**Kick-off: linear head for our 80 mm motors**

Machine builders who buy our 25 W, 80 mm square AC motors want straight motion for pushers, gates and small lifts. We will sell them a linear head: a geared unit that bolts to the motor's face and drives a load back and forth, square to the motor shaft.

**Performance**
- Stroke 300 mm, 20 mm/s at 1,500 r/min, 700 N either way. The motor gives up to 0.2 N m.
- Payload 70 kg, carried on the machine's own guide. Side load at the tip 70 N.
- Lost motion on reversal: 0.5 mm at most.

**Fits to**
- Motor: 80 mm square flange, 7 mm thick, 73 mm spigot 2 mm high, four plain 5.5 mm holes on a 94 mm circle. The shaft end is a 10-tooth helical pinion (module 0.6, 20 degrees, right-handed, profile shift +0.4) that ends 11 to 14 mm from the flange.
- Machine: four M8 bolts, 100 mm apart along the stroke and 29 mm across it. The motor axis is 44 mm from the mounting surface.
- Load: M8 thread, usable at either end.

**Limits**
- At most 110 mm beyond the motor's face, and 2.5 kg without the motor.
- Moving parts sweep no more than 800 mm.
- Dry indoor use, with no relubrication by the user.
- The head ships greased and closed. The customer fits the motor without exposing the gears.
- Holding a load without power is the brake motor's job. The machine has limit switches.

**Business**
We plan 6,000 a year. This is a middle-priced catalogue product: cost matters, but it must last like our gearheads. We have our own machining, grinding, gear cutting and assembly. Our suppliers cover plastics, sheet metal, forgings, castings of every kind, extrusions, powder metal, springs, heat treatment and finishing.

## Design

**What 700 N at 20 mm/s asks of a 25 W motor**

The useful power is 700 N × 0.02 m/s = 14 W. The motor's best is 0.2 N m × 157 rad/s = 31 W, so the drive may waste about half. At 25 turns a second, each motor turn must move the load 0.8 mm.

There are two load cases. One is full thrust in either direction. The other is 70 N sideways at the tip with the stroke fully out.

**Rack or screw**

A plain Tr 16 × 4 screw with a friction of 0.12 is about 40% efficient. It would need 14 / 0.4 = 35 W before any gear losses, which the motor does not have. A ball screw has the efficiency, but its nut and thrust bearings are dear for a middle-priced head.

A rack and pinion loses about 5% in the mesh. Its pinion shaft lies parallel to the motor shaft, so plain parallel gears do the rest and the stroke comes out square to the motor. The rack passes right through, so both ends can carry the load. The price is that a hanging load can drive it backwards, and the brake motor covers that.

**A 400 mm round rack in two bushings**

A square bar would need a flat-sided guide. A round one runs in plain bushings and can be ground centreless. The bar is 19.94 mm in diameter.

The bushings span 84 mm over their outer faces. The rack must fill both at each end of travel, so it needs at least 300 + 84 = 384 mm. At 400 mm, 8 mm is left over at each end of travel, and the sweep is 700 mm.

With plain ends, a failed limit switch would let the motor drive the rack right out and drop a lifted load. A 20 mm retaining ring therefore sits in a groove near each end and meets the bushing's flange nearly 4 mm beyond the stroke. It lies 3 mm inside the end face, so the M8 thread stays free.

Fully out, the tip stands 350 − 42 = 308 mm beyond the bushing. The side load bends the bar with 70 × 308 = 21,600 N mm. Over a section modulus of about 620 mm³ at the tooth roots, that is 35 MPa. With 62 mm between bushing centres, the near bushing carries 70 × 381 / 62 = 430 N. Half of the 255 N that pushes the rack off the pinion adds to this. So does the thrust, which acts 9 mm off the rack's axis: 700 × 9 / 62 = 100 N. Together they make 660 N, or about 1.6 MPa on a 20 × 21 mm bore.

The teeth are module 1.25. Where they roll on the pinion they are only 8.6 mm wide, because the bar is round. Flank pressure there is about 950 MPa, so the C45 rack is induction hardened.

**78 to 1 inside an 80 mm square**

A 16-tooth pinion moves the rack 62.8 mm a turn, which calls for a reduction of about 78. Two stages would need 8.8 each. The first wheel would then have 88 teeth and reach 60 mm from the motor axis, far outside the 40 mm half-width. Three stages fit:

| Stage | Teeth | Module | Ratio |
|---|---|---|---|
| Motor to first wheel | 10 / 45 | 0.6, helical | 4.5 |
| Second | 12 / 52 | 0.7 | 4.33 |
| Third | 13 / 52 | 0.8 | 4 |

Speed is 1,500 / 78 × 62.8 / 60 = 20.1 mm/s. Full thrust takes 700 N × 10 mm = 7 N m at the output. With 5% lost in each of four meshes, the motor supplies 7 / (78 × 0.81) = 0.11 N m of its 0.2.

Module 0.6 in the second stage would put its shafts 19.2 mm apart, and the first wheel would foul the next shaft's bush. Module 0.7 gives 22.4 mm. The small pinions have positive profile shift against undercutting. Their wheels have the same shift negative, which keeps the centre distances standard.

The third stage is loaded hardest: 7 N m / 20.8 mm = 337 N on a 10 mm face, or about 950 MPa at the pitch point. Both spur stages are therefore case-hardened 16MnCr5. The first wheel sees only about 33 N and is hardened C45.

**Reaching a motor pinion of uncertain length**

The motor's pinion ends anywhere from 11 to 14 mm beyond the flange. The first wheel is recessed so that it hangs round its own bush. Its teeth start at 6 mm and mesh over 5 to 8 mm. The second wheel starts at 16 mm and passes over the pinion's end.

**Bearings where the load is**

The output pinion pushes with 700 / cos 20° = 745 N. If it overhung, with a second bearing as far behind the first as the pinion is in front, the nearer bearing would carry twice that. We put a bearing on each side instead: a 6001 in the gear case and a 6000 in the rack housing. They see at most about 440 N and 590 N. A wave washer behind the 6000 takes up the end play.

The countershafts run in oil-filled sintered bushes. The one beside the second pinion bears about 300 N, so it has a 7 mm bore and is 8 mm long, at about 6 MPa. The other three have a 5 mm bore.

**Three castings and one set of corner screws**

At 6,000 a year, dies pay. The rack housing, gear case and bearing cover are die-cast A380, with bearing seats and joint faces machined. Iron would weigh 2.6 times as much and break the mass limit. The die asks for even walls of about 3 mm, draft, and ribs instead of thick bosses. Three slides form the housing's foot side and its two rack passages.

The foot has 9 × 14 mm slots for the M8 bolts. Thrust acts 37 mm from the mounting plane, so it tips the head with 26 N m, or 260 N on each pair of bolts. The side load at full reach can add 70 × 400 / 100 = 280 N.

The head must stay shut while the motor goes on. Two M5 × 65 front screws are threaded into the gear case and stay in while the motor is fitted. Their ends stand 12.8 mm proud as studs, enough for a 7 mm flange and a 4.7 mm nut. The two rear screws come from the motor's side, pass through its flange and engage the housing over 15.8 mm. They carry the stud nuts until the motor is fitted.

The cover's 12 mm opening for the motor's pinion would let dirt in on the way to the customer. A soft polyethylene cap in the 73 mm pilot closes it. The pilot is smooth and only 2.5 mm deep, so a plain cap could drop out. This one has a collar that snaps through the opening, and its bead catches behind the cover's plate, 0.4 mm short of the first wheel. The cap's rim stands 5.5 mm proud, to pull it by, and the motor can't seat until it is out.

**Wheels, shafts and bought parts**

Each pinion is cut into its shaft. The first and second wheels are pressed on. The final wheel has to go on after the shaft is in the case, because the case wall and a bearing lie between it and the rack pinion. It slides on over a 4 mm key, and a retaining ring holds it.

Ball bearings, wave washer, key, retaining rings, pins, screws, nuts and washers are bought to standard sizes. The pilot cap comes from a plastics supplier. The head has no cable or hose.

**Building it motor face up**

1. Press the bushings into the housing and drop in the wave washer.
2. Set the output shaft in the case, then fit the final wheel, its ring and both countershafts. Grease the meshes and screw on the cover.
3. Lower the gearbox, with its two pins, on to the housing, and fit the corner screws.
4. Feed in the rack, which turns the train as it enters, and snap a ring on each end. Fit the grease plug, label and pilot cap.

For repair, the same steps run backwards.

**Check against the brief**

- Stroke and speed: met, 300 mm and 20.1 mm/s.
- Thrust 700 N: met on motor torque, 0.11 N m of 0.2, which leaves room for friction in the bushes. Tooth life at this thrust isn't shown: root stress and flank fatigue, with load factors, have to be worked out for the rack and all three stages before release. The motor can push about 1,270 N, more than the head is rated for, so the machine must limit the load.
- Payload 70 kg: met on a level guide, where a friction of 0.2 takes 137 N of the 700 N, missed in a straight lift. Lifted straight up, load and rack weigh 687 + 9 = 696 N, which leaves only 4 N for guide friction and starting, and they will take more. Before release, the teeth, shafts and bearings must be worked out for a lifting thrust above 700 N, which the motor can give, and a full vertical lift is to be tested.
- Side load: met on stress. Even if the notches at the tooth roots treble the 35 MPa, 105 MPa is well below the fatigue strength of C45, about 250 MPa. Wear at the bushing edges is to be tested.
- Lost motion: about 0.25 mm from nominal tooth and key play; to be tested.
- Length beyond the motor face: met, 97.4 mm of 110 mm, to the grease plug's head.
- Sweep: met, 700 mm of 800 mm. The end stops lie within the rack's length.
- Mass: met by estimate, about 2 kg against 2.5 kg.
- Motor, machine and load interfaces: met, with a 73 mm pilot 2.5 mm deep, M5 screws on a 94 mm circle, foot slots at 100 × 29 mm, the motor axis 44 mm up and M8 at both ends. The castings stay shut while the motor goes on.
- Shipped closed: met. The cap in the 73 mm pilot covers the opening for the motor's pinion until the motor is fitted, at the cost of one more small part.
- Gearhead life without relubrication: to be tested. The rack has no wipers, so this relies on clean, dry surroundings.
- Cost: not costed. Dies, castings, gear cutting and bought parts have to be priced before release.

Another point stays open. Only tooth contact stops the round rack from rolling, so the load's guide must take any twist. The machine builders must be asked whether their guides can, and the catalogue has to require it.

One danger must go before release. If a limit switch fails, the motor runs the rack into an end stop at full speed and then pushes with its full thrust, 0.2 N m × 78 / 10 mm = 1,560 N without losses. At the stops the weight of load and rack adds 696 N, which makes about 2,260 N. The teeth leave about 22 mm² of the ring groove's wall, so it bears this steady push at about 100 MPa, which C45 stands. The blow comes on top. It has to be worked out from the rotor's inertia, for the rings and the gears alike, and then tested. The gears must also stand the full thrust that follows, and the model's teeth, shafts and bearings are still those worked out for 700 N.

design.py (build123d, millimetres) builds the pieces and their assembly, and ends with product, the parts list, where each made piece names the folder of its shop programs. Its other words: bodies: what moves as one, the first standing still; joins: how the copies of a body hold; joints: a tree, each at 0 in the pose drawn; flexible: thin and springy; couples: gears, screws, belts and cables; order: each copy with the way it comes from, and how far; show: about six seconds of the product at work; stands: false if it is held, hung or bolted down; mounted: what a wall, door or bench holds; part_of: the larger machine; carries: the load of its use; yearly: how many are made in a year; spec: the ratings, loads, sizes and flows of such a product; tools: tool points with their payload; tolerances: datums, sizes and fits that matter, by piece. Part 1 of 2:

FILE: design.py
"""Rack-and-pinion linear head for an 80 mm square motor: 300 mm stroke, 20 mm/s at 1,500 r/min, 700 N.

The motor axis is z, the rack runs along x and the foot is at +y. Three gear stages in the gear case
turn the output shaft, whose pinion drives the round rack through two bushings in the rack housing.
"""

import functools
import math

from build123d import *


# Motor face: the 80 mm frame, pilot for a 73 mm spigot, four M5 screws on a 94 mm circle for a 7 mm flange with four plain holes
FRAME = 80
FRAME_R = 8
BOLT_CIRCLE = 94
BOLT_HOLE = 5.5
PILOT_D = 73
PILOT_DEPTH = 2.5
CAP_H, CAP_WALL, CAP_PLAY = 8, 1, 0.4  # closes the pilot until the motor is fitted; its rim stands proud, to pull it by
CAP_COLLAR_D, CAP_BEAD_D, CAP_BEAD = 11.8, 12.8, 0.5  # snaps through the cover's opening, clear of the first wheel
MOTOR_PINION_REACH = 14  # at the most; the pinions of such motors end 11 to 14 from the flange
BOLT_XY = BOLT_CIRCLE / 2 * math.cos(math.radians(45))
FRONT_BOLTS = [(-BOLT_XY, -BOLT_XY), (BOLT_XY, -BOLT_XY)]
REAR_BOLTS = [(-BOLT_XY, BOLT_XY), (BOLT_XY, BOLT_XY)]

# Die castings
WALL = 3
STOCK = 0.5  # on faces that are machined
BORE_STOCK = 0.4  # at the mouth of a cored hole
CORE_WEB = 1.5  # left at the end of a cored hole, and drilled out
OUTER_DRAFT = 0.8
INNER_DRAFT = 1.4
SHORT_DRAFT = 4  # bosses, pins and pockets up to 10 deep
PIN_DRAFT = 2.3  # pins and pockets up to 20 deep
RIB_DRAFT = 8  # ribs and pockets up to 5 deep
STEP_DRAFT = 15  # steps up to 2 deep
ROOT_R = 1.2
CORE_R = 2.5  # upright corners of rooms and pockets
LEAD_IN, SMALL_LEAD_IN = 0.4, 0.3

# Gears: module, teeth, profile shift, face width, tooth thinning; 78 to 1 from the motor to the output shaft
PRESSURE_ANGLE = 20
HELIX = 20  # the motor's shaft is the right-handed pinion of the first stage
MOTOR_TEETH = 10
FIRST_WHEEL = dict(module=0.6, teeth=45, shift=-0.4, face=8, backlash=0.05, helix=-HELIX)
FIRST_PINION = dict(module=0.7, teeth=12, shift=0.4, face=10, backlash=0.04)
SECOND_WHEEL = dict(module=0.7, teeth=52, shift=-0.4, face=8, backlash=0.05)
SECOND_PINION = dict(module=0.8, teeth=13, shift=0.3, face=12.5, backlash=0.04)
FINAL_WHEEL = dict(module=0.8, teeth=52, shift=-0.3, face=10, backlash=0.06)
RACK_PINION = dict(module=1.25, teeth=16, shift=0.2, face=16, backlash=0.08)


def pitch_r(gear):
    return gear["module"] * gear["teeth"] / 2 / math.cos(math.radians(gear.get("helix", 0)))


def tip_d(gear):
    return 2 * (pitch_r(gear) + gear["module"] * (1 + gear["shift"]))


def polar(centre, radius, angle):
    return centre[0] + radius * math.cos(math.radians(angle)), centre[1] + radius * math.sin(math.radians(angle))


def bearing_to(a, b):
    return math.degrees(math.atan2(b[1] - a[1], b[0] - a[0]))


# Rack
RACK_D = 20
RACK_PLAY = 0.06  # the bushings close by 0.02 as they are pressed in
RACK_LENGTH = 400
RACK_CHAMFER = 1
RACK_BACKLASH = 0.08
RACK_MODULE = RACK_PINION["module"]
RACK_PITCH = math.pi * RACK_MODULE
RACK_GAPS = 2 * math.ceil(RACK_LENGTH / 2 / RACK_PITCH) + 1  # the last gap runs out through each end face, so that the ends pass the pinion
RACK_PITCH_LINE = RACK_D / 2 - RACK_MODULE  # from the bar's axis
RACK_THREAD, RACK_THREAD_DEPTH, RACK_TAP_DRILL, RACK_DRILL_DEPTH = 8, 15, 6.8, 19  # M8 for the load, both ends
RACK_Y, RACK_Z = 7, 30  # from the motor axis, and above the housing's joint face
RACK_OFFSET = -3
STROKE = 300
STOP_RING_T, STOP_GROOVE_D, STOP_GROOVE_W = 1.2, 19, 1.3  # DIN 471, 20 mm: the end stops
STOP_Z = RACK_PITCH * (RACK_GAPS // 2 - 1)  # from mid length, in the last whole gap; the ring meets the bushing nearly 4 beyond the stroke

# Shaft centres, from the motor axis
SECOND_SHAFT_ANGLE = 69  # seen from the output shaft
MOTOR_CENTRES = pitch_r(FIRST_WHEEL) * (1 + MOTOR_TEETH / FIRST_WHEEL["teeth"])
FIRST_CENTRES = pitch_r(FIRST_PINION) + pitch_r(SECOND_WHEEL)
SECOND_CENTRES = pitch_r(SECOND_PINION) + pitch_r(FINAL_WHEEL)
OUTPUT_AT = (0, RACK_Y - RACK_PITCH_LINE - pitch_r(RACK_PINION) - RACK_PINION["shift"] * RACK_MODULE)
SECOND_AT = polar(OUTPUT_AT, SECOND_CENTRES, SECOND_SHAFT_ANGLE)
SECOND_OUT = math.hypot(*SECOND_AT)
SHAFT_SPREAD = math.degrees(math.acos((MOTOR_CENTRES**2 + SECOND_OUT**2 - FIRST_CENTRES**2) / (2 * MOTOR_CENTRES * SECOND_OUT)))
FIRST_AT = polar((0, 0), MOTOR_CENTRES, bearing_to((0, 0), SECOND_AT) + SHAFT_SPREAD)
COUNTERSHAFTS = [FIRST_AT, SECOND_AT]

# Bearings: bore, outside, width, inner ring's outside, outer ring's bore
MAIN_BEARING = (12, 28, 8, 17.1, 17.7)  # 6001
END_BEARING = (10, 26, 8, 15.1, 15.7)  # 6000
BALL_D, RACE_PLAY = 4.76, 0.04  # the balls run in the inner ring's groove
BEARING_GRIP = 0.01  # k6 journals, at their largest
WAVE_D, WAVE_BORE, WAVE_STRIP, WAVE_GAP, WAVE_PRELOAD, WAVES = 25.5, 20, 0.25, 1, 0.8, 3  # about 25 N

# Rack bushing
BUSHING_SEAT = 25
BUSHING_GRIP = 0.05
BUSHING_SHANK = 19
BUSHING_FLANGE_D, BUSHING_FLANGE = 30, 3
BUSHING_X = 39  # where the flange seats
PUNCH_LAND = 0.2  # the flat at the foot of a pressed chamfer

# Countershaft bushes; the shafts' hardened shoulders run on their flanges
JOURNAL_D, JOURNAL_PLAY = 5, 0.04  # the bush closes by 0.01 as it is pressed in
BUSH_SEAT, BUSH_GRIP, BUSH_SHANK = 8, 0.025, 4.5
BUSH_FLANGE_D, BUSH_FLANGE = 11, 1.5
BUSH_BOSS_D = 14
END_FLOAT = 0.4

# Pinion bush: the larger one next to the second pinion, which bears about 300 N, or 6 MPa, at full thrust
PINION_JOURNAL_D = 7
PINION_BUSH_SEAT, PINION_BUSH_SHANK, PINION_BUSH_FLANGE_D = 10, 6.5, 12
PINION_BOSS_D = 16

# Fasteners
# The front screws are threaded into the gear case. They keep the head shut and stay in; their ends are studs for the motor.
# The rear screws pass through the motor's flange and the case into the housing. Until then they carry the two nuts for the studs
CORNER_SCREW = 65
CORNER_HEAD = (9, 3.3)  # JIS B 1111 pan head: across, high
CORNER_NUT = (5, 8, 4.7)  # ISO 4032, M5: thread, across flats, height
SPRING_WASHER = (5.1, 9.2, 1.2)  # DIN 127, M5: bore, outside, thickness
PLAIN_WASHER = (5.3, 9, 1)  # ISO 7092, M5
WASHERS = PLAIN_WASHER[2] + SPRING_WASHER[2]
SMALL_SCREW = 8  # M3
PIN_D, PIN_LENGTH, PIN_PRESSED = 3, 10, 6  # ISO 2338
PIN_TIGHT, PIN_FREE, PIN_DRILL = 2.98, 3.03, 2.8
PIN_FREE_DEPTH = PIN_LENGTH - PIN_PRESSED + 1
JOINT_PINS = [(-36, 0), (36, 0)]
M3_DRILL, M3_CLEAR, M5_DRILL = 2.5, 3.4, 4.2

# Bearing cover, from its outer face
COVER_T = 5
COVER_PLATE = 2.5
COVER_PLAY = 0.04
COVER_LAND_D, COVER_LAND = 72, 3  # behind the spigot
COVER_OPENING = 12  # for the motor's pinion
COVER_ROOM_D = 67  # inside the rim; the first wheel runs in this hollow
COVER_SCREW_R = 31
COVER_SCREWS = [(-COVER_SCREW_R, 0), (COVER_SCREW_R, 0)]
COVER_PIN_ANGLE = 210
COVER_PIN = polar((0, 0), COVER_SCREW_R, COVER_PIN_ANGLE)
COVER_BUSH_BOSS_D, COVER_BOSS_D = 13, 10.5
COVER_HEAD_D, COVER_HEAD_DEPTH = 7, 2.6
COVER_RIB_ANGLES = (50, -30, -80)  # from the second countershaft's boss, clear of the first wheel
COVER_THREAD_DEPTH, COVER_DRILL_DEPTH = 7, 9

# Heights in the gear train, from the motor face
GEAR_GAP = 1
LEDGE_Z = PILOT_DEPTH + COVER_T
SHOULDER_Z = LEDGE_Z + BUSH_FLANGE
FIRST_WHEEL_Z = PILOT_DEPTH + COVER_PLATE + GEAR_GAP  # its rim hangs round its bush, so that the shortest motor pinion meshes over 5
SECOND_WHEEL_Z = MOTOR_PINION_REACH + 2 * GEAR_GAP  # it passes over the end of the motor's pinion
FIRST_PINION_Z = SECOND_WHEEL_Z - GEAR_GAP
SECOND_PINION_Z = SECOND_WHEEL_Z + SECOND_WHEEL["face"]
FINAL_WHEEL_Z = SECOND_PINION_Z + 2 * GEAR_GAP  # its retaining ring lies between
SECOND_COLLAR_D, SECOND_COLLAR = 8.7, 0.7  # keeps the pinion's teeth off the bush
TOP_SHOULDER_Z = SECOND_PINION_Z + SECOND_PINION["face"] + SECOND_COLLAR
TOP_BUSH_Z = TOP_SHOULDER_Z + END_FLOAT + BUSH_FLANGE
TOP_SEATS = [(FIRST_AT, BUSH_SEAT, BUSH_SHANK), (SECOND_AT, PINION_BUSH_SEAT, PINION_BUSH_SHANK)]
FINAL_HUB_D, FINAL_LENGTH, FINAL_HUB_R = 20, 14, 0.8
FINAL_NOSE_D, FINAL_NOSE = 17, 0.5  # bears on the inner ring alone
MAIN_BEARING_Z = FINAL_WHEEL_Z + FINAL_LENGTH
MAIN_SEAT_D = MAIN_BEARING[1] - 2 * BEARING_GRIP  # M7, at its smallest
MAIN_BOSS_Z = MAIN_BEARING_Z + MAIN_BEARING[2]

# Shafts
JOURNAL_LENGTH, PINION_JOURNAL_LENGTH = 6, 8.7
SHAFT_CHAMFER = 0.3
FIRST_BORE, SECOND_BORE, WHEEL_GRIP = 6, 8, 0.02  # seat and bore both ground
PRESS_BAND = [0, 0.009]  # on wheel seats and bush shanks: 0.01 of grip is left in the widest bore
FIRST_NECK_D, SECOND_NECK_D = 7, 7.5
FINAL_BORE, FINAL_PLAY = 11, 0.02
KEY_W, KEY_LENGTH, KEY_SHAFT_DEPTH, KEY_HUB_DEPTH = 4, 12, 2.5, 1.8  # DIN 6885 A
KEY_PLAY = 0.02
RING_GROOVE_D, RING_GROOVE_W, RING_T, RING_LAND = 10.5, 1.1, 1, 1.9  # DIN 471, 11 mm
OUTPUT_NECK_D, OUTPUT_COLLAR_D = 16, 14
RELIEF_W, RELIEF_DEPTH = 1, 0.1  # round, where a ground seat meets its shoulder
CENTRE_HOLE_D = 3  # 60 degrees, for grinding
FIRST_HUB_D, FIRST_HUB = 10, FIRST_PINION_Z - FIRST_WHEEL_Z - FIRST_WHEEL["face"]  # seats against the pinion
FIRST_RECESS_D, FIRST_RECESS_R, FIRST_RECESS = 16, 0.8, SHOULDER_Z - FIRST_WHEEL_Z  # its floor runs on the bush

# Gear case, from the motor face
CASE_H = 40
CASE_EDGE = 0.6
CASE_ROOM_D = 70.6
CASE_ROOF_Z = 37.5
CASE_FIELD_D = 64  # left as cast inside the joint face
CASE_BOSS_D = 7
MAIN_BOSS_D, CASE_RIB_H = 35, 2.5
CASE_LIP_D = 23
CASE_POCKET = [(37.2, 12.5), (37.2, 27.5), (29.3, 27.5)]  # two in each corner, from both ends
CASE_POCKET_R, CASE_POCKET_DEPTH = 2.2, 18
SPOT_D = 12.7
FRONT_CORE_DEPTH, FRONT_THREAD_DEPTH = 16, 12
NOTCH_X, NOTCH_W, NOTCH_H, NOTCH_DEPTH = 18.5, 5, 1.8, 2.5  # pry notches at the seam
LABEL_W, LABEL_H, LABEL_T, LABEL_R, LABEL_Z = 48, 20, 0.1, 0.5, 20

# Rack housing, from its joint face
HOUSING_H = 56
SKIRT_H = 4
FLANGE_H = 10
FRONT_SETBACK = 0.6
COVE_H, COVE_R = 5, 30  # the front wall sweeps out to the skirt
RECESS_XY = 28.2  # walls of the two screw recesses
RECESS_R, CORNER_R, TOP_EDGE_R = 5, 2.2, 1
PANEL_D, PANEL_Y, PANEL_DEPTH = 73, 2.5, 1
PLUG_AT = (0, 34)  # a small screw at the back of the end panel
PLUG_BOSS_D, PLUG_BOSS = 8, 5  # below the roof
ROOF_Z = 52
SEAT_WALL_X, SEAT_WALL_Y, SEAT_WALL_RAMP = 33.3, -12, 6  # the side walls thicken at the bushings
REAR_POST = 5.5  # round each rear thread
RIB_W, RIB_R = 4, 2  # at the root
RIB_Z = 13  # lower edge of the bushings' inner seats
END_BEARING_Z = 41
END_SEAT_Z = END_BEARING_Z + END_BEARING[2] + WAVE_GAP
END_SEAT_D = END_BEARING[1] + BEARING_GRIP  # the outer ring slides, under the wave washer
END_BOSS_D, END_BOSS_Z, END_RELIEF_D = 33, 40.5, 19
REAR_CORE_DEPTH, REAR_THREAD_DEPTH, REAR_DRILL_DEPTH = 16, 19.5, 22
FOOT_LENGTH, FOOT_FRONT, FOOT_R, FOOT_ROOT_R = 120, 34, 4, 1
FOOT_BACK = 44  # the mounting plane, from the motor axis
SLOT_PITCH_X, SLOT_PITCH_Z, SLOT_W, SLOT_LENGTH = 100, 29, 9, 14  # for M8
FOOT_SLOTS = [(x * SLOT_PITCH_X / 2, RACK_Z + z * SLOT_PITCH_Z / 2) for x in (-1, 1) for z in (-1, 1)]
FOOT_POCKET_Y = 40  # floor of the pockets in the foot's underside
FOOT_POCKETS = [(45, 39, 44), (SLOT_PITCH_X, 11, 8)]  # pairs: distance, width, height
POST_POCKET_W, POST_POCKET_Y, POST_POCKET_Z = 6.5, 30, (25, 49.5)  # deeper, beyond the rear threads

# In the assembly the tips of the front screws stand on z = 0.
CASE_Z = CORNER_SCREW - WASHERS - FLANGE_H - CASE_H
HOUSING_Z = CASE_Z + CASE_H

BOTTOM = (Align.CENTER, Align.CENTER, Align.MIN)
TOP = (Align.CENTER, Align.CENTER, Align.MAX)


def rise(depth, angle):
    return depth * math.tan(math.radians(angle))


def level(z):
    return Plane.XY.offset(z)


def edges_at(builder, axis, place):
    return builder.edges().filter_by_position(axis, place - 0.01, place + 0.01)


def turned(profile, at=(0, 0)):
    """A solid of revolution from (diameter, z) corners, about the upright through at."""
    with BuildPart(mode=Mode.PRIVATE) as body:
        with BuildSketch(Plane.XZ):
            Polygon(*[(d / 2, z) for d, z in profile], align=None)
        revolve(axis=Axis.Z)
    return body.part.moved(Location(at))


def core_pin(d, z0, z1, draft, at=(0, 0)):
    """A round core, d across at z0, that tapers toward z1."""
    return turned([(0, z0), (d, z0), (d - 2 * rise(abs(z1 - z0), draft), z1), (0, z1)], at)


def boss(d, z0, z1, at):
    """A drafted boss, d across where it stands on z0, with a blend at its root."""
    with BuildPart(mode=Mode.PRIVATE) as body:
        add(core_pin(d, z0, z1, SHORT_DRAFT))
        with Locations((0, 0, z0)):
            Cylinder(d / 2 + ROOT_R, STOCK, align=TOP)
        fillet(edges_at(body, Axis.Z, z0).sort_by(SortBy.RADIUS)[0], ROOT_R / 2)
    return body.part.moved(Location(at))


def blind_hole(steps, z, way, at=(0, 0), lead=LEAD_IN):
    """A drilled hole from the face at z, way 1 up or -1 down: (diameter, depth) steps, a lead-in and the drill's point."""
    first = steps[0][0]
    profile, depth = [(0, 0), (first + 2 * lead, 0)], lead
    for d, end in steps:
        profile += [(d, depth), (d, end)]
        depth = end
    profile.append((0, depth + rise(steps[-1][0] / 2, 31)))
    return turned([(d, z + way * h) for d, h in profile], at)


def through_hole(d, z0, z1, at=(0, 0), leads=(LEAD_IN, 0)):
    """A bore from z0 up to z1 with a lead-in at either end."""
    low = [(d + 2 * leads[0], z0)] if leads[0] else []
    high = [(d + 2 * leads[1], z1)] if leads[1] else []
    return turned([(0, z0), *low, (d, z0 + leads[0]), (d, z1 - leads[1]), *high, (0, z1)], at)


def gear_section(gear):
    """Transverse section of an involute gear, with a tooth on +x."""
    m, z, shift = gear["module"], gear["teeth"], gear["shift"]
    cos_helix = math.cos(math.radians(gear.get("helix", 0)))
    alpha = math.atan(rise(1, PRESSURE_ANGLE) / cos_helix)
    pitch, tip = pitch_r(gear), tip_d(gear) / 2
    base, root = pitch * math.cos(alpha), tip - 2.25 * m
    thickness = m / cos_helix * (math.pi / 2 + rise(2 * shift, PRESSURE_ANGLE)) - gear["backlash"]
    involute = lambda a: math.tan(a) - a
    half = lambda r: math.degrees(thickness / 2 / pitch + involute(alpha) - involute(math.acos(min(base / r, 1))))
    radii = [root + m / 4 + (tip - root - m / 4) * k / 4 for k in range(5)]
    point = lambda r, angle: polar((0, 0), r, angle)
    with BuildSketch(mode=Mode.PRIVATE) as section:
        with BuildLine():
            for k in range(z):
                a, b = 360 * k / z, 360 * (k + 1) / z
                Spline(*[point(r, a - half(r)) for r in radii])
                ThreePointArc(point(tip, a - half(tip)), point(tip, a), point(tip, a + half(tip)))
                Spline(*[point(r, a + half(r)) for r in radii[::-1]])
                ThreePointArc(point(radii[0], a + half(radii[0])), point(root, (a + b) / 2), point(radii[0], b - half(radii[0])))
        make_face()
    return section.sketch.face()


# ---------------------------------------------------------------- castings


def rack_passage_core(side):
    """The side core at +x or -x: the flat under the bushing's flange, a lead-in and the cored seat."""
    flat, cored, end = BUSHING_FLANGE_D + 1, BUSHING_SEAT - 2 * BORE_STOCK, BUSHING_X - BUSHING_SHANK - WALL
    lead = 0.6 + BORE_STOCK
    core = turned([(0, BUSHING_X + 2), (flat + 2, BUSHING_X + 2), (flat, BUSHING_X), (cored + 2 * lead, BUSHING_X),
                   (cored, BUSHING_X - lead), (cored - 2 * rise(BUSHING_X - end, INNER_DRAFT), end), (0, end)])
    return core.moved(Location((0, RACK_Y, RACK_Z), (0, 90 * side, 0)))


def foot_plane(y):
    """A sketch plane parallel to the foot that looks toward the housing; its x and y are the piece's x and z."""
    return Plane.XZ.offset(-y)


def foot_cores():
    """The four bolt slots and the pockets in the foot's underside."""
    back = FOOT_BACK + STOCK
    wider = 2 * rise(back - FOOT_FRONT, PIN_DRAFT)
    with BuildPart(mode=Mode.PRIVATE) as cores:
        with BuildSketch(foot_plane(back)):
            with Locations(*FOOT_SLOTS):
                SlotOverall(SLOT_LENGTH + wider, SLOT_W + wider, rotation=90)
        extrude(amount=back - FOOT_FRONT + 1, taper=PIN_DRAFT)
        with BuildSketch(foot_plane(back)):
            with Locations((0, RACK_Z)):
                for distance, width, height in FOOT_POCKETS:
                    with GridLocations(distance, 0, 2, 1):
                        RectangleRounded(width, height, CORE_R)
        extrude(amount=back - FOOT_POCKET_Y, taper=RIB_DRAFT)
        fillet(edges_at(cores, Axis.Y, FOOT_POCKET_Y), ROOT_R)
        low, high = POST_POCKET_Z
        with BuildSketch(foot_plane(FOOT_POCKET_Y)):
            with Locations((0, (low + high) / 2)):
                with GridLocations(2 * BOLT_XY, 0, 2, 1):
                    RectangleRounded(POST_POCKET_W, high - low, CORE_R)
        extrude(amount=FOOT_POCKET_Y - POST_POCKET_Y, taper=SHORT_DRAFT)
        fillet(cores.edges().group_by(Axis.Y)[0], ROOT_R)
    return cores.part


def mirrored(points):
    return points + [(-x, y) for x, y in points[::-1]]


def housing_room():
    """The hollow of the rack housing, less its bearing boss and ribs."""
    side, recess, front = FRAME / 2 - WALL, RECESS_XY - WALL, FRAME / 2 - FRONT_SETBACK - WALL
    post, rear = BOLT_XY - REAR_POST, FRAME / 2 - WALL
    with BuildPart(mode=Mode.PRIVATE) as room:
        with BuildSketch(level(-STOCK)) as outline:
            Polygon(*mirrored([(recess, -front), (recess, -recess), (side, -recess), (side, SEAT_WALL_Y - SEAT_WALL_RAMP), (SEAT_WALL_X, SEAT_WALL_Y),
                               (SEAT_WALL_X, post), (post, post), (post, rear)]), align=None)
            fillet(outline.vertices(), CORE_R)
        extrude(amount=ROOF_Z + STOCK, taper=INNER_DRAFT)
        # angled ribs that carry the inner ends of the bushings
        spread = rise(ROOF_Z - RIB_Z, INNER_DRAFT)
        x0, x1 = BUSHING_X - BUSHING_SHANK - spread, BUSHING_X - BUSHING_SHANK + WALL + spread
        y0, y1, y2 = OUTPUT_AT[1] - WALL / 2 - spread, OUTPUT_AT[1] + WALL / 2 + spread, RACK_Y + BUSHING_SEAT / 2 + WALL + spread
        for side in (1, -1):
            with BuildSketch(level(ROOF_Z)) as rib:
                Polygon(*[(side * x, y) for x, y in ((x0, y0), (FRAME / 2, y0), (FRAME / 2, y1), (x1, y1), (x1, y2), (x0, y2))][::side], align=None)
                fillet(rib.vertices(), RIB_R)
            extrude(amount=RIB_Z - ROOF_Z, taper=INNER_DRAFT, mode=Mode.SUBTRACT)
        # the bearing boss, tied to those ribs, and the boss of the grease plug
        add(core_pin(END_BOSS_D, ROOF_Z, END_BOSS_Z, SHORT_DRAFT, OUTPUT_AT), mode=Mode.SUBTRACT)
        with BuildSketch(level(ROOF_Z)):
            with Locations(OUTPUT_AT):
                Rectangle(x0 + x1, RIB_W)
        extrude(amount=END_BOSS_Z + 1 - ROOF_Z, taper=SHORT_DRAFT, mode=Mode.SUBTRACT)
        with BuildSketch(level(ROOF_Z)):
            Rectangle(RIB_W, FRAME)
            with Locations(polar(PLUG_AT, PLUG_BOSS_D / 4, 90)):
                SlotCenterToCenter(PLUG_BOSS_D / 2, PLUG_BOSS_D, rotation=90)
        extrude(amount=-PLUG_BOSS, taper=RIB_DRAFT, mode=Mode.SUBTRACT)
        fillet(room.edges().group_by(Axis.Z)[-1], ROOT_R)
    return room.part


@functools.cache
def housing_casting():
    """What the two die halves form of the rack housing; they part at the top of the skirt."""
    half, tall = FRAME / 2, HOUSING_H - SKIRT_H
    with BuildPart(mode=Mode.PRIVATE) as housing:
        with BuildSketch(level(SKIRT_H)):
            with Locations((0, FOOT_BACK)):
                Rectangle(FOOT_LENGTH, 2 * (FOOT_BACK - FOOT_FRONT))
        extrude(amount=tall, taper=OUTER_DRAFT)
        fillet(housing.edges().filter_by(Axis.Y).group_by(Axis.Z)[-1], FOOT_R)
        with BuildSketch(level(SKIRT_H)) as outline:
            Polygon(*mirrored([(RECESS_XY, FRONT_SETBACK - half), (RECESS_XY, -RECESS_XY), (half, -RECESS_XY), (half, FOOT_BACK)]), align=None)
            fillet([v for v in outline.vertices() if abs(abs(v.X) - RECESS_XY) + abs(v.Y + RECESS_XY) < 0.01], RECESS_R)
            fillet([v for v in outline.vertices() if v.Y < 0 and (abs(v.X) > half - 0.01 or v.Y < FRONT_SETBACK - half + 0.01)], CORNER_R)
        extrude(amount=tall, taper=OUTER_DRAFT)
        split(bisect_by=foot_plane(FOOT_BACK + STOCK))
        # blends: the foot's roots, then the edges of the end face and of the foot's ends
        fillet([e for e in housing.edges().filter_by_position(Axis.Y, FOOT_FRONT, FOOT_FRONT + 1) if abs(e.center().X) < half and e.bounding_box().size.Z > tall / 2], FOOT_ROOT_R)
        front = housing.edges().filter_by_position(Axis.Y, -half, FOOT_FRONT + 1).filter_by_position(Axis.Z, SKIRT_H + 1, HOUSING_H + 1)
        fillet([e for e in front if e.bounding_box().min.Z > HOUSING_H - 2 * FOOT_R or abs(e.center().X) > SLOT_PITCH_X / 2], TOP_EDGE_R)
        # the seats of the two front screws
        with BuildPart() as seats:
            with BuildSketch(level(SKIRT_H)):
                RectangleRounded(FRAME, FRAME, FRAME_R)
                Rectangle(2 * (RECESS_XY - WALL), 2 * FRAME, mode=Mode.SUBTRACT)
                with Locations((0, half - RECESS_XY + RECESS_R)):
                    Rectangle(2 * FRAME, FRAME, mode=Mode.SUBTRACT)
            extrude(amount=FLANGE_H - SKIRT_H, taper=OUTER_DRAFT)
            fillet(edges_at(seats, Axis.Z, FLANGE_H), TOP_EDGE_R)
        # the cove between them
        with BuildSketch(Plane.YZ):
            with BuildLine():
                low, high = (-half, SKIRT_H), (FRONT_SETBACK - half + rise(COVE_H, OUTER_DRAFT), SKIRT_H + COVE_H)
                RadiusArc(low, high, -COVE_R)
                Polyline(high, (WALL / 2 - half, SKIRT_H + COVE_H), (WALL / 2 - half, SKIRT_H), low)
            make_face()
        extrude(amount=RECESS_XY - CORNER_R, both=True)
        with BuildSketch(level(SKIRT_H)):
            RectangleRounded(FRAME, FRAME, FRAME_R)
        extrude(amount=-SKIRT_H - STOCK, taper=SHORT_DRAFT / 2)
        chamfer(housing.faces().sort_by(Axis.Z)[0].edges(), STOCK + CASE_EDGE)
        add(core_pin(PANEL_D, HOUSING_H, HOUSING_H - PANEL_DEPTH, STEP_DRAFT, (0, PANEL_Y)), mode=Mode.SUBTRACT)
        add(housing_room(), mode=Mode.SUBTRACT)
        add(core_pin(END_BEARING[1] - BORE_STOCK, END_BOSS_Z, END_SEAT_Z - STOCK, PIN_DRAFT, OUTPUT_AT), mode=Mode.SUBTRACT)
        add(core_pin(END_RELIEF_D, END_SEAT_Z - STOCK, ROOF_Z, STEP_DRAFT, OUTPUT_AT), mode=Mode.SUBTRACT)
        add([core_pin(BOLT_HOLE - BORE_STOCK, -STOCK, FLANGE_H - CORE_WEB, SHORT_DRAFT, at) for at in FRONT_BOLTS], mode=Mode.SUBTRACT)
        add([core_pin(M5_DRILL - 0.1, -STOCK, REAR_CORE_DEPTH, INNER_DRAFT, at) for at in REAR_BOLTS], mode=Mode.SUBTRACT)
    return housing.part


def make_rack_housing():
    with BuildPart() as housing:
        add(housing_casting())
        add([foot_cores(), rack_passage_core(1), rack_passage_core(-1)], mode=Mode.SUBTRACT)
        split(bisect_by=Plane.XY)
        split(bisect_by=foot_plane(FOOT_BACK))
        with Locations((0, RACK_Y, RACK_Z)):
            Cylinder(BUSHING_SEAT / 2, FRAME, rotation=(0, 90, 0), mode=Mode.SUBTRACT)
        add(through_hole(END_SEAT_D, END_BOSS_Z, END_SEAT_Z, OUTPUT_AT), mode=Mode.SUBTRACT)
        add([through_hole(BOLT_HOLE, 0, FLANGE_H, at) for at in FRONT_BOLTS], mode=Mode.SUBTRACT)
        # The end face is closed over the rear corners, so the rear screws come from the motor's side
        add([blind_hole([(5, REAR_THREAD_DEPTH), (M5_DRILL, REAR_DRILL_DEPTH)], 0, 1, at) for at in REAR_BOLTS], mode=Mode.SUBTRACT)
        add([blind_hole([(PIN_FREE, PIN_FREE_DEPTH), (PIN_DRILL, PIN_FREE_DEPTH + 1)], 0, 1, at, SMALL_LEAD_IN) for at in JOINT_PINS], mode=Mode.SUBTRACT)
        with Locations((*PLUG_AT, HOUSING_H)):
            Hole(3 / 2, HOUSING_H - ROOF_Z + PLUG_BOSS)
    return housing.part


def case_lip_core():
    return core_pin(CASE_LIP_D, CASE_ROOF_Z, MAIN_BEARING_Z + STOCK, RIB_DRAFT, OUTPUT_AT)


def corner_pockets(z0, z1):
    """The two pockets that flank one corner screw, open at z0."""
    with BuildPart(mode=Mode.PRIVATE) as pockets:
        for z in (z0, z1):
            with BuildSketch(level(z)) as outline:
                Polygon(*CASE_POCKET, align=None)
                if z == z1:
                    offset(amount=-rise(abs(z1 - z0), PIN_DRAFT), kind=Kind.INTERSECTION)
                fillet(outline.vertices(), CASE_POCKET_R - rise(abs(z - z0), PIN_DRAFT))
        loft(ruled=True)
        fillet(edges_at(pockets, Axis.Z, z1), ROOT_R / 2)
        mirror(about=Plane((0, 0, 0), z_dir=(1, -1, 0)))
    return pockets.part


@functools.cache
def case_casting():
    """The gear case as it leaves the die, which parts at the motor face."""
    top = CASE_H + STOCK
    with BuildPart(mode=Mode.PRIVATE) as case:
        with BuildSketch(level(-STOCK)):
            RectangleRounded(FRAME, FRAME, FRAME_R)
        extrude(amount=top + STOCK, taper=OUTER_DRAFT)
        chamfer(case.faces().sort_by(Axis.Z)[-1].edges(), STOCK + CASE_EDGE)
        # the three bearing bosses, tied together by ribs
        add(boss(MAIN_BOSS_D, top, MAIN_BOSS_Z, OUTPUT_AT))
        add(boss(BUSH_BOSS_D, top, TOP_BUSH_Z + BUSH_SHANK, FIRST_AT))
        add(boss(PINION_BOSS_D, top, TOP_BUSH_Z + PINION_BUSH_SHANK, SECOND_AT))
        for a, b, wide, high in ((SECOND_AT, OUTPUT_AT, PINION_BUSH_SEAT, TOP_BUSH_Z + PINION_BUSH_SHANK - top),
                                 (FIRST_AT, OUTPUT_AT, RIB_W, CASE_RIB_H), (FIRST_AT, SECOND_AT, RIB_W, CASE_RIB_H)):
            with BuildSketch(level(top)):
                with Locations(a):
                    Rectangle(math.dist(a, b), wide, rotation=bearing_to(a, b), align=(Align.MIN, Align.CENTER))
            extrude(amount=high, taper=RIB_DRAFT)
        with BuildSketch(level(top)):
            with Locations((0, -FRAME / 2)):
                with GridLocations(2 * NOTCH_X, 0, 2, 1):
                    RectangleRounded(NOTCH_W, 2 * NOTCH_DEPTH, ROOT_R)
        extrude(amount=-NOTCH_H - STOCK, taper=RIB_DRAFT, mode=Mode.SUBTRACT)
        # the pilot, and the gear room with the three posts for the cover
        add(core_pin(PILOT_D - BORE_STOCK, -STOCK, LEDGE_Z - STOCK, PIN_DRAFT), mode=Mode.SUBTRACT)
        with BuildPart(mode=Mode.SUBTRACT) as room:
            with BuildSketch(level(LEDGE_Z - STOCK)) as outline:
                Circle(CASE_ROOM_D / 2)
                for at in [*COVER_SCREWS, COVER_PIN]:
                    way = bearing_to((0, 0), at)
                    with Locations(polar(at, CASE_BOSS_D / 2, way)):
                        SlotCenterToCenter(CASE_BOSS_D, CASE_BOSS_D, rotation=way, mode=Mode.SUBTRACT)
                fillet([v for v in outline.vertices() if math.hypot(v.X, v.Y) > CASE_ROOM_D / 2 - 0.01], CORE_R)
            extrude(amount=CASE_ROOF_Z - LEDGE_Z + STOCK, taper=INNER_DRAFT)
            fillet(room.edges().group_by(Axis.Z)[-1], ROOT_R)
        for z, way, holes in ((-STOCK, 1, REAR_BOLTS), (top, -1, FRONT_BOLTS + REAR_BOLTS)):
            with PolarLocations(0, 4):
                add(corner_pockets(z, z + way * (CASE_POCKET_DEPTH + STOCK)), mode=Mode.SUBTRACT)
            add([core_pin(BOLT_HOLE - BORE_STOCK, z, z + way * CASE_POCKET_DEPTH, PIN_DRAFT, at) for at in holes], mode=Mode.SUBTRACT)
        add([core_pin(M5_DRILL - 0.1, -STOCK, FRONT_CORE_DEPTH, INNER_DRAFT, at) for at in FRONT_BOLTS], mode=Mode.SUBTRACT)
        add(core_pin(MAIN_BEARING[1] - BORE_STOCK, MAIN_BOSS_Z, MAIN_BEARING_Z + STOCK, PIN_DRAFT, OUTPUT_AT), mode=Mode.SUBTRACT)
        add(case_lip_core(), mode=Mode.SUBTRACT)
        add([core_pin(d - 2 * BORE_STOCK, TOP_BUSH_Z + shank, TOP_BUSH_Z + STOCK, SHORT_DRAFT, at) for at, d, shank in TOP_SEATS], mode=Mode.SUBTRACT)
    return case.part


def make_gear_case():
    with BuildPart() as case:
        add(case_casting())
        split(bisect_by=Plane.XY)
        with BuildSketch(level(CASE_H)):
            Circle(FRAME)
            Circle(CASE_FIELD_D / 2, mode=Mode.SUBTRACT)
        extrude(amount=1, mode=Mode.SUBTRACT)
        add(through_hole(PILOT_D, 0, LEDGE_Z), mode=Mode.SUBTRACT)
        add(through_hole(MAIN_SEAT_D, MAIN_BEARING_Z, MAIN_BOSS_Z, OUTPUT_AT, (0, LEAD_IN)), mode=Mode.SUBTRACT)
        add([through_hole(SPOT_D, CASE_ROOF_Z, TOP_BUSH_Z, at, (0, 0)) for at in COUNTERSHAFTS], mode=Mode.SUBTRACT)
        add([through_hole(d, TOP_BUSH_Z, TOP_BUSH_Z + shank, at) for at, d, shank in TOP_SEATS], mode=Mode.SUBTRACT)
        add([through_hole(BOLT_HOLE, 0, CASE_H, at, (LEAD_IN, LEAD_IN)) for at in REAR_BOLTS], mode=Mode.SUBTRACT)
        add([blind_hole([(BOLT_HOLE, CASE_H - FRONT_THREAD_DEPTH)], CASE_H, -1, at) for at in FRONT_BOLTS], mode=Mode.SUBTRACT)
        add([through_hole(5, 0, FRONT_THREAD_DEPTH, at) for at in FRONT_BOLTS], mode=Mode.SUBTRACT)
        add([blind_hole([(3, COVER_THREAD_DEPTH), (M3_DRILL, COVER_DRILL_DEPTH)], LEDGE_Z, 1, at, SMALL_LEAD_IN) for at in COVER_SCREWS], mode=Mode.SUBTRACT)
        pin_hole = [(PIN_TIGHT, PIN_PRESSED), (PIN_DRILL, PIN_PRESSED + 1)]
        add([blind_hole(pin_hole, LEDGE_Z, 1, COVER_PIN, SMALL_LEAD_IN), *[blind_hole(pin_hole, CASE_H, -1, at, SMALL_LEAD_IN) for at in JOINT_PINS]], mode=Mode.SUBTRACT)
    return case.part


def cover_opening_core():
    return core_pin(COVER_OPENING + 2 * rise(COVER_PLATE, RIB_DRAFT), 0, COVER_PLATE, RIB_DRAFT)


@functools.cache
def cover_casting():
    """The bearing cover as it leaves the die, which parts behind the spigot."""
    top = COVER_T + STOCK
    with BuildPart(mode=Mode.PRIVATE) as cover:
        add(core_pin(COVER_LAND_D, COVER_LAND, 0, SHORT_DRAFT))
        add(core_pin(PILOT_D + 2 * STOCK, COVER_LAND, top, SHORT_DRAFT))
        with BuildSketch(level(top)) as pockets:
            Circle(COVER_ROOM_D / 2)
            with Locations(*COUNTERSHAFTS):
                Circle(COVER_BUSH_BOSS_D / 2, mode=Mode.SUBTRACT)
            with Locations(*COVER_SCREWS, COVER_PIN):
                Circle(COVER_BOSS_D / 2, mode=Mode.SUBTRACT)
            with Locations(SECOND_AT):
                for angle in COVER_RIB_ANGLES:
                    Rectangle(PILOT_D, COVER_PLATE, rotation=angle, align=(Align.MIN, Align.CENTER), mode=Mode.SUBTRACT)
            fillet([v for v in pockets.vertices() if math.dist((v.X, v.Y), FIRST_AT) > COVER_BUSH_BOSS_D], ROOT_R)
        extrude(amount=COVER_PLATE - top, taper=RIB_DRAFT, mode=Mode.SUBTRACT)
        fillet(edges_at(cover, Axis.Z, COVER_PLATE), ROOT_R / 2)
        add(cover_opening_core(), mode=Mode.SUBTRACT)
        add([core_pin(COVER_HEAD_D, 0, COVER_HEAD_DEPTH, RIB_DRAFT, at) for at in COVER_SCREWS], mode=Mode.SUBTRACT)
        add([core_pin(BUSH_SEAT - 2 * BORE_STOCK, top, CORE_WEB, SHORT_DRAFT, at) for at in COUNTERSHAFTS], mode=Mode.SUBTRACT)
    return cover.part


def make_bearing_cover():
    spigot = PILOT_D - COVER_PLAY
    with BuildPart() as cover:
        add(cover_casting())
        add(turned([(0, 0), (spigot, 0), (spigot, COVER_T - LEAD_IN), (spigot - 2 * LEAD_IN, COVER_T), (0, COVER_T)]), mode=Mode.INTERSECT)
        add([through_hole(BUSH_SEAT, 0, COVER_T, at, (0, LEAD_IN)) for at in COUNTERSHAFTS], mode=Mode.SUBTRACT)
        add([through_hole(M3_CLEAR, 0, COVER_T, at, (0, SMALL_LEAD_IN)) for at in COVER_SCREWS], mode=Mode.SUBTRACT)
        add(through_hole(PIN_FREE, 0, COVER_T, COVER_PIN, (0, SMALL_LEAD_IN)), mode=Mode.SUBTRACT)
    return cover.part


# ---------------------------------------------------------------- rack, shafts and wheels


def make_rack():
    """Along z, with its teeth toward +x and a gap at mid length."""
    d, half = RACK_D - RACK_PLAY, RACK_LENGTH / 2
    root = RACK_PITCH_LINE - 1.25 * RACK_MODULE
    gap = lambda x: (RACK_PITCH / 2 + RACK_BACKLASH) / 2 + rise(x - RACK_PITCH_LINE, PRESSURE_ANGLE)
    with BuildPart() as rack:
        Cylinder(d / 2, RACK_LENGTH, rotation=(0, 0, 180))
        chamfer(rack.edges().filter_by(GeomType.CIRCLE), RACK_CHAMFER)
        with BuildSketch(Plane.XZ):
            with GridLocations(0, RACK_PITCH, 1, RACK_GAPS):
                Polygon((root, gap(root)), (root, -gap(root)), (d / 2 + 0.5, -gap(d / 2 + 0.5)), (d / 2 + 0.5, gap(d / 2 + 0.5)), align=None)
        extrude(amount=d / 2, both=True, mode=Mode.SUBTRACT)
        for way in (1, -1):
            add(blind_hole([(RACK_THREAD, RACK_THREAD_DEPTH), (RACK_TAP_DRILL, RACK_DRILL_DEPTH)], -way * half, way), mode=Mode.SUBTRACT)
            with BuildSketch(level(way * STOP_Z)):
                Circle(RACK_D)
                Circle(STOP_GROOVE_D / 2, mode=Mode.SUBTRACT)
            extrude(amount=STOP_GROOVE_W / 2, both=True, mode=Mode.SUBTRACT)
    return rack.part


def stepped(steps, z):
    """The (diameter, z) outline of a shaft from z upward through (diameter, top, chamfer) steps; each outer corner has its step's chamfer."""
    profile = []
    for k, (d, top, c) in enumerate(steps):
        below, above = steps[k - 1][0] if k else 0, steps[k + 1][0] if k + 1 < len(steps) else 0
        profile += [(d - 2 * c, z), (d, z + c)] if c and d - 2 * c > below else [(d, z)]
        profile += [(d, top - c), (d - 2 * c, top)] if c and d - 2 * c > above else [(d, top)]
        z = top
    return profile


# The shafts' steps, with z from the motor face
JOURNAL = JOURNAL_D - JOURNAL_PLAY
COUNTERSHAFT_Z = SHOULDER_Z - JOURNAL_LENGTH
FIRST_STEPS = [
    (JOURNAL, SHOULDER_Z, SHAFT_CHAMFER),
    (FIRST_BORE + WHEEL_GRIP, FIRST_PINION_Z, 0),
    (tip_d(FIRST_PINION), FIRST_PINION_Z + FIRST_PINION["face"], SHAFT_CHAMFER),
    (FIRST_NECK_D, TOP_SHOULDER_Z, 0),
    (JOURNAL, TOP_SHOULDER_Z + JOURNAL_LENGTH, SHAFT_CHAMFER),
]
SECOND_STEPS = [
    (JOURNAL, SHOULDER_Z, SHAFT_CHAMFER),
    (SECOND_NECK_D, SECOND_WHEEL_Z, 0),
    (SECOND_BORE + WHEEL_GRIP, SECOND_PINION_Z, 0),
    (tip_d(SECOND_PINION), SECOND_PINION_Z + SECOND_PINION["face"], SHAFT_CHAMFER),
    (SECOND_COLLAR_D, TOP_SHOULDER_Z, 0),
    (PINION_JOURNAL_D - JOURNAL_PLAY, TOP_SHOULDER_Z + PINION_JOURNAL_LENGTH, SHAFT_CHAMFER),
]
OUTPUT_Z = FINAL_WHEEL_Z - RING_GROOVE_W - RING_LAND
RACK_PINION_Z = CASE_H + RACK_Z - RACK_PINION["face"] / 2
OUTPUT_STEPS = [
    (FINAL_BORE - FINAL_PLAY, MAIN_BEARING_Z + 0.3, 0.5),
    (MAIN_BEARING[0] + BEARING_GRIP, MAIN_BOSS_Z, 0.2),
    (OUTPUT_NECK_D, RACK_PINION_Z, SHAFT_CHAMFER),
    (tip_d(RACK_PINION), RACK_PINION_Z + RACK_PINION["face"], 0.8),
    (OUTPUT_COLLAR_D, CASE_H + END_BEARING_Z, SHAFT_CHAMFER),
    (END_BEARING[0] + BEARING_GRIP, CASE_H + END_BEARING_Z + END_BEARING[2], 0.5),
]
FIRST_GROUND, SECOND_GROUND, OUTPUT_GROUND = (0, 1, 4), (0, 2, 5), (0, 1, 5)  # the steps that are ground: journals and wheel seats
KEY_Z = FINAL_WHEEL_Z + FINAL_LENGTH / 2
KEY_FLOOR = FINAL_BORE / 2 - KEY_SHAFT_DEPTH


def reliefs(steps, ground):
    """Root diameter and z of the relief at each ground step's shoulder, which lies toward the pinion."""
    pinion = steps.index(max(steps))
    return [(steps[k][0] - 2 * RELIEF_DEPTH, steps[k][1] - RELIEF_W / 2 if k < pinion else steps[k - 1][1] + RELIEF_W / 2) for k in ground]


def pinion_shaft(steps, ground, z, gear, gear_z):
    """A stepped shaft with the pinion's teeth cut into its largest step."""
    with BuildPart(mode=Mode.PRIVATE) as shaft:
        with BuildSketch(Plane.XZ):
            Polygon(*[(d / 2, h) for d, h in [(0, z), *stepped(steps, z), (0, steps[-1][1])]], align=None)
            with Locations(*[(d / 2, h) for d, h in reliefs(steps, ground)]):
                SlotOverall(3 * RELIEF_W, RELIEF_W, align=(Align.MIN, Align.CENTER), mode=Mode.SUBTRACT)
        revolve(axis=Axis.Z)
        with BuildSketch(level(gear_z)):
            Circle(tip_d(gear))
            add(gear_section(gear), mode=Mode.SUBTRACT)
        extrude(amount=gear["face"], mode=Mode.SUBTRACT)
    return shaft.part


def make_first_countershaft():
    with BuildPart() as shaft:
        add(pinion_shaft(FIRST_STEPS, FIRST_GROUND, COUNTERSHAFT_Z, FIRST_PINION, FIRST_PINION_Z))
    return shaft.part


def make_second_countershaft():
    with BuildPart() as shaft:
        add(pinion_shaft(SECOND_STEPS, SECOND_GROUND, COUNTERSHAFT_Z, SECOND_PINION, SECOND_PINION_Z))
    return shaft.part


def make_output_shaft():
    with BuildPart() as shaft:
        add(pinion_shaft(OUTPUT_STEPS, OUTPUT_GROUND, OUTPUT_Z, RACK_PINION, RACK_PINION_Z))
        with BuildSketch(level(FINAL_WHEEL_Z)):
            Circle(FINAL_BORE)
            Circle(RING_GROOVE_D / 2, mode=Mode.SUBTRACT)
        extrude(amount=-RING_GROOVE_W, mode=Mode.SUBTRACT)
        with BuildSketch(Plane.YZ.offset(KEY_FLOOR)):
            with Locations((0, KEY_Z)):
                SlotOverall(KEY_LENGTH, KEY_W, rotation=90)
        extrude(amount=KEY_W, mode=Mode.SUBTRACT)
        for z, way in ((OUTPUT_Z, 1), (OUTPUT_STEPS[-1][1], -1)):
            add(turned([(0, z), (CENTRE_HOLE_D, z), (0, z + way * rise(CENTRE_HOLE_D / 2, 60))]), mode=Mode.SUBTRACT)
    return shaft.part


def make_first_wheel():
    face = FIRST_WHEEL["face"]
    twist = math.degrees(rise(face, FIRST_WHEEL["helix"]) / pitch_r(FIRST_WHEEL))
    with BuildPart() as wheel:
        add(Solid.extrude_linear_with_rotation(gear_section(FIRST_WHEEL), (0, 0, 0), (0, 0, face), twist))
        with Locations((0, 0, face)):
            Cylinder(FIRST_HUB_D / 2, FIRST_HUB, align=BOTTOM)
        Cylinder(FIRST_RECESS_D / 2, FIRST_RECESS, align=BOTTOM, mode=Mode.SUBTRACT)
        fillet(edges_at(wheel, Axis.Z, FIRST_RECESS), FIRST_RECESS_R)
        add(through_hole(FIRST_BORE, FIRST_RECESS, face + FIRST_HUB, leads=(SHAFT_CHAMFER, SHAFT_CHAMFER)), mode=Mode.SUBTRACT)
    return wheel.part


def make_second_wheel():
    with BuildPart() as wheel:
        extrude(gear_section(SECOND_WHEEL), amount=SECOND_WHEEL["face"], dir=(0, 0, 1))
        add(through_hole(SECOND_BORE, 0, SECOND_WHEEL["face"], leads=(SHAFT_CHAMFER, SHAFT_CHAMFER)), mode=Mode.SUBTRACT)
    return wheel.part


def make_final_wheel():
    with BuildPart() as wheel:
        extrude(gear_section(FINAL_WHEEL), amount=FINAL_WHEEL["face"], dir=(0, 0, 1))
        Cylinder(FINAL_HUB_D / 2, FINAL_LENGTH - FINAL_NOSE, align=BOTTOM)
        Cylinder(FINAL_NOSE_D / 2, FINAL_LENGTH, align=BOTTOM)
        fillet([e for e in edges_at(wheel, Axis.Z, FINAL_WHEEL["face"]) if e.is_closed], FINAL_HUB_R)
        add(through_hole(FINAL_BORE, 0, FINAL_LENGTH, leads=(SHAFT_CHAMFER, SHAFT_CHAMFER)), mode=Mode.SUBTRACT)
        Box(FINAL_BORE / 2 + KEY_HUB_DEPTH, KEY_W + KEY_PLAY, FINAL_LENGTH, align=(Align.MIN, Align.CENTER, Align.MIN), mode=Mode.SUBTRACT)
    return wheel.part


# ---------------------------------------------------------------- bushes and label


def flanged_bush(bore, d, shank, flange_d, flange, c):
    """The flange's seating face is at z = 0 and the shank points down."""
    return turned([(bore + 2 * c, flange), (bore, flange - c), (bore, c - shank), (bore + 2 * c, -shank), (d - 2 * c, -shank), (d, c - shank),
                   (d, 0), (flange_d, 0), (flange_d, flange - c), (flange_d - 2 * PUNCH_LAND, flange - c), (flange_d - 2 * (PUNCH_LAND + c), flange)])


RACK_BUSHING = dict(bore=RACK_D, d=BUSHING_SEAT + BUSHING_GRIP, shank=BUSHING_SHANK, flange_d=BUSHING_FLANGE_D, flange=BUSHING_FLANGE, c=0.5)
COUNTERSHAFT_BUSH = dict(bore=JOURNAL_D, d=BUSH_SEAT + BUSH_GRIP, shank=BUSH_SHANK, flange_d=BUSH_FLANGE_D, flange=BUSH_FLANGE, c=0.3)
PINION_BUSH = dict(bore=PINION_JOURNAL_D, d=PINION_BUSH_SEAT + BUSH_GRIP, shank=PINION_BUSH_SHANK, flange_d=PINION_BUSH_FLANGE_D, flange=BUSH_FLANGE, c=0.3)


def make_rack_bushing():
    with BuildPart() as bushing:
        add(flanged_bush(**RACK_BUSHING))
    return bushing.part


def make_countershaft_bush():
    with BuildPart() as bush:
        add(flanged_bush(**COUNTERSHAFT_BUSH))
    return bush.part


def make_pinion_bush():
    with BuildPart() as bush:
        add(flanged_bush(**PINION_BUSH))
    return bush.part


def make_label():
    with BuildPart() as label:
        with BuildSketch():
            RectangleRounded(LABEL_W, LABEL_H, LABEL_R)
        extrude(amount=LABEL_T)
    return label.part


# ---------------------------------------------------------------- bought parts


def make_ring(bore, d, width):
    with BuildPart() as ring:
        Cylinder(d / 2, width, align=BOTTOM)
        Hole(bore / 2)
    return ring.part


def make_inner_ring(bearing):
    with BuildPart() as ring:
        add(make_ring(bearing[0], bearing[3], bearing[2]))
        with Locations((0, 0, bearing[2] / 2)):
            Torus((bearing[0] + bearing[1]) / 4, (BALL_D + RACE_PLAY) / 2, mode=Mode.SUBTRACT)
    return ring.part


def make_outer_ring(bearing):
    with BuildPart() as ring:
        Cylinder(bearing[1] / 2, bearing[2], align=BOTTOM)
        chamfer(ring.edges().filter_by(GeomType.CIRCLE), 0.3)
        Hole(bearing[4] / 2)
        with Locations((0, 0, bearing[2] / 2)):
            Torus((bearing[0] + bearing[1]) / 4, BALL_D / 2)
    return ring.part


def make_pan_screw(d, length, head_d, head_h):
    """A pan head screw, with its cross recess."""
    with BuildPart() as screw:
        Cylinder(head_d / 2, head_h, align=BOTTOM)
        fillet(screw.edges().sort_by(Axis.Z)[-1], 0.55 * head_h)
        Cylinder(d / 2, length, align=TOP)
        chamfer(screw.edges().sort_by(Axis.Z)[0], 0.12 * d)
        with BuildSketch(level(head_h)):
            Rectangle(d, d / 5)
            Rectangle(d / 5, d)
        extrude(amount=-0.6 * head_h, mode=Mode.SUBTRACT)
    return screw.part


def make_nut(d, across, height):
    corner = across / math.cos(math.radians(30))
    c = (corner - across) / 2
    with BuildPart() as nut:
        with BuildSketch():
            RegularPolygon(corner / 2, 6)
        extrude(amount=height)
        add(turned([(d, 0), (across, 0), (corner + 2 * c, 2 * rise(c, 30)), (corner + 2 * c, height - 2 * rise(c, 30)), (across, height), (d, height)]), mode=Mode.INTERSECT)
    return nut.part

def make_spring_washer():
    with BuildPart() as washer:
        add(make_ring(*SPRING_WASHER))
        Box(SPRING_WASHER[1], 0.6, 3 * SPRING_WASHER[2], align=(Align.MIN, Align.CENTER, Align.CENTER), mode=Mode.SUBTRACT)
    return washer.part


def make_pin():
    with BuildPart() as pin:
        Cylinder(PIN_D / 2, PIN_LENGTH, align=BOTTOM)
        chamfer(pin.edges().filter_by(GeomType.CIRCLE), 0.3)
    return pin.part


def make_key():
    with BuildPart() as key:
        with BuildSketch(Plane.YZ):
            SlotOverall(KEY_LENGTH, KEY_W, rotation=90)
        extrude(amount=KEY_W)
    return key.part


def make_retaining_ring():
    """DIN 471, 11 x 1, as it sits in its groove."""
    with BuildPart() as ring:
        with BuildSketch():
            with Locations((0.4, 0)):
                Circle(RING_GROOVE_D / 2 + 1.4)
            with Locations((-6.8, 1.9), (-6.8, -1.9)):
                Circle(1.6)
                Circle(0.75, mode=Mode.SUBTRACT)
            Circle(RING_GROOVE_D / 2, mode=Mode.SUBTRACT)
            Rectangle(RING_GROOVE_D, 1, align=(Align.MAX, Align.CENTER), mode=Mode.SUBTRACT)
        extrude(amount=RING_T)
    return ring.part


def make_rack_ring():
    """DIN 471, 20 x 1.2, as it sits in its groove."""
    with BuildPart() as ring:
        with BuildSketch():
            with Locations((0.5, 0)):
                Circle(STOP_GROOVE_D / 2 + 2.1)
            with Locations((-11.6, 2.6), (-11.6, -2.6)):
                Circle(2)
                Circle(1, mode=Mode.SUBTRACT)
            Circle(STOP_GROOVE_D / 2, mode=Mode.SUBTRACT)
            Rectangle(STOP_GROOVE_D, 1.5, align=(Align.MAX, Align.CENTER), mode=Mode.SUBTRACT)
        extrude(amount=STOP_RING_T)
    return ring.part


def make_pilot_cap():
    """A soft dish with its floor on the bearing cover, and a collar whose bead catches behind the cover's plate."""
    outside, bore, catch = PILOT_D - CAP_PLAY, CAP_COLLAR_D - 2 * CAP_WALL, COVER_PLATE + 0.1
    inside, end = outside - 2 * CAP_WALL, catch + CAP_BEAD
    with BuildPart() as cap:
        add(turned([(0, 0), (bore, 0), (bore, end), (CAP_COLLAR_D, end), (CAP_BEAD_D, end - 0.3), (CAP_BEAD_D, catch), (CAP_COLLAR_D, catch), (CAP_COLLAR_D, 0),
                    (outside, 0), (outside, -CAP_H), (inside, -CAP_H), (inside, -CAP_WALL), (0, -CAP_WALL)]))
    return cap.part


def make_wave_washer():
    swing = (WAVE_GAP + WAVE_PRELOAD - WAVE_STRIP) / 2
    wave = lambda d: Edge.make_spline([Vector(*polar((0, 0), d / 2, a), swing * (1 - math.cos(math.radians(WAVES * a))) - WAVE_PRELOAD / 2) for a in range(0, 360, 10)], periodic=True)
    with BuildPart() as washer:
        add(Solid.extrude(Face.make_surface_from_curves(wave(WAVE_BORE), wave(WAVE_D)), (0, 0, WAVE_STRIP)))
    return washer.part


# ---------------------------------------------------------------- assembly


def meshed(at, gear, mate_at, mate, mate_angle):
    """The angle at which a gear's teeth stand in the gaps of its mate."""
    line = bearing_to(mate_at, at)
    return line + 180 - (180 - mate["teeth"] * (line - mate_angle)) / gear["teeth"]


OUTPUT_ANGLE = 90 - math.degrees(RACK_OFFSET / pitch_r(RACK_PINION))
SECOND_ANGLE = meshed(SECOND_AT, SECOND_PINION, OUTPUT_AT, FINAL_WHEEL, OUTPUT_ANGLE)
FIRST_ANGLE = meshed(FIRST_AT, FIRST_PINION, SECOND_AT, SECOND_WHEEL, SECOND_ANGLE)


def on_case(at, z, angle=0, flip=False):
    """A place z above the motor face."""
    return Location((*at, CASE_Z + z), (180 * flip, 0, angle))


if __name__ == "__main__":
    corner_screw, small_screw = make_pan_screw(5, CORNER_SCREW, *CORNER_HEAD), make_pan_screw(3, SMALL_SCREW, 5.6, 2.4)
    bushing, bush, pin, rack_ring = make_rack_bushing(), make_countershaft_bush(), make_pin(), make_rack_ring()
    nut, plain_washer, spring_washer = make_nut(*CORNER_NUT), make_ring(*PLAIN_WASHER), make_spring_washer()
    nut_z = -CORNER_NUT[2]
    label_y = -FRAME / 2 + rise(LABEL_Z + STOCK, OUTER_DRAFT)
    assembly = Compound(children=[
        on_case((0, 0), CASE_H) * make_rack_housing(),  # Rack housing-1
        on_case((0, 0), 0) * make_gear_case(),  # Gear case-1
        on_case((0, 0), PILOT_DEPTH) * make_bearing_cover(),  # Bearing cover-1
        Location((RACK_OFFSET, RACK_Y, HOUSING_Z + RACK_Z), (0, 90, -90)) * make_rack(),  # Rack-1
        *[Location((RACK_OFFSET + side * STOP_Z - STOP_RING_T / 2, RACK_Y, HOUSING_Z + RACK_Z), (0, 90, 90)) * rack_ring for side in (-1, 1)],  # Rack ring
        *[Location((side * BUSHING_X, RACK_Y, HOUSING_Z + RACK_Z), (0, 90 * side, 0)) * bushing for side in (-1, 1)],  # Rack bushing
        on_case(OUTPUT_AT, 0, OUTPUT_ANGLE) * make_output_shaft(),  # Output shaft-1
        on_case(OUTPUT_AT, FINAL_WHEEL_Z, OUTPUT_ANGLE) * make_final_wheel(),  # Final wheel-1
        on_case(polar(OUTPUT_AT, KEY_FLOOR, OUTPUT_ANGLE), KEY_Z, OUTPUT_ANGLE) * make_key(),  # Key-1
        on_case(OUTPUT_AT, FINAL_WHEEL_Z - RING_T, OUTPUT_ANGLE) * make_retaining_ring(),  # Retaining ring-1
        on_case(OUTPUT_AT, MAIN_BEARING_Z) * make_inner_ring(MAIN_BEARING),  # Main bearing inner ring-1
        on_case(OUTPUT_AT, MAIN_BEARING_Z) * make_outer_ring(MAIN_BEARING),  # Main bearing outer ring-1
        on_case(OUTPUT_AT, CASE_H + END_BEARING_Z) * make_inner_ring(END_BEARING),  # End bearing inner ring-1
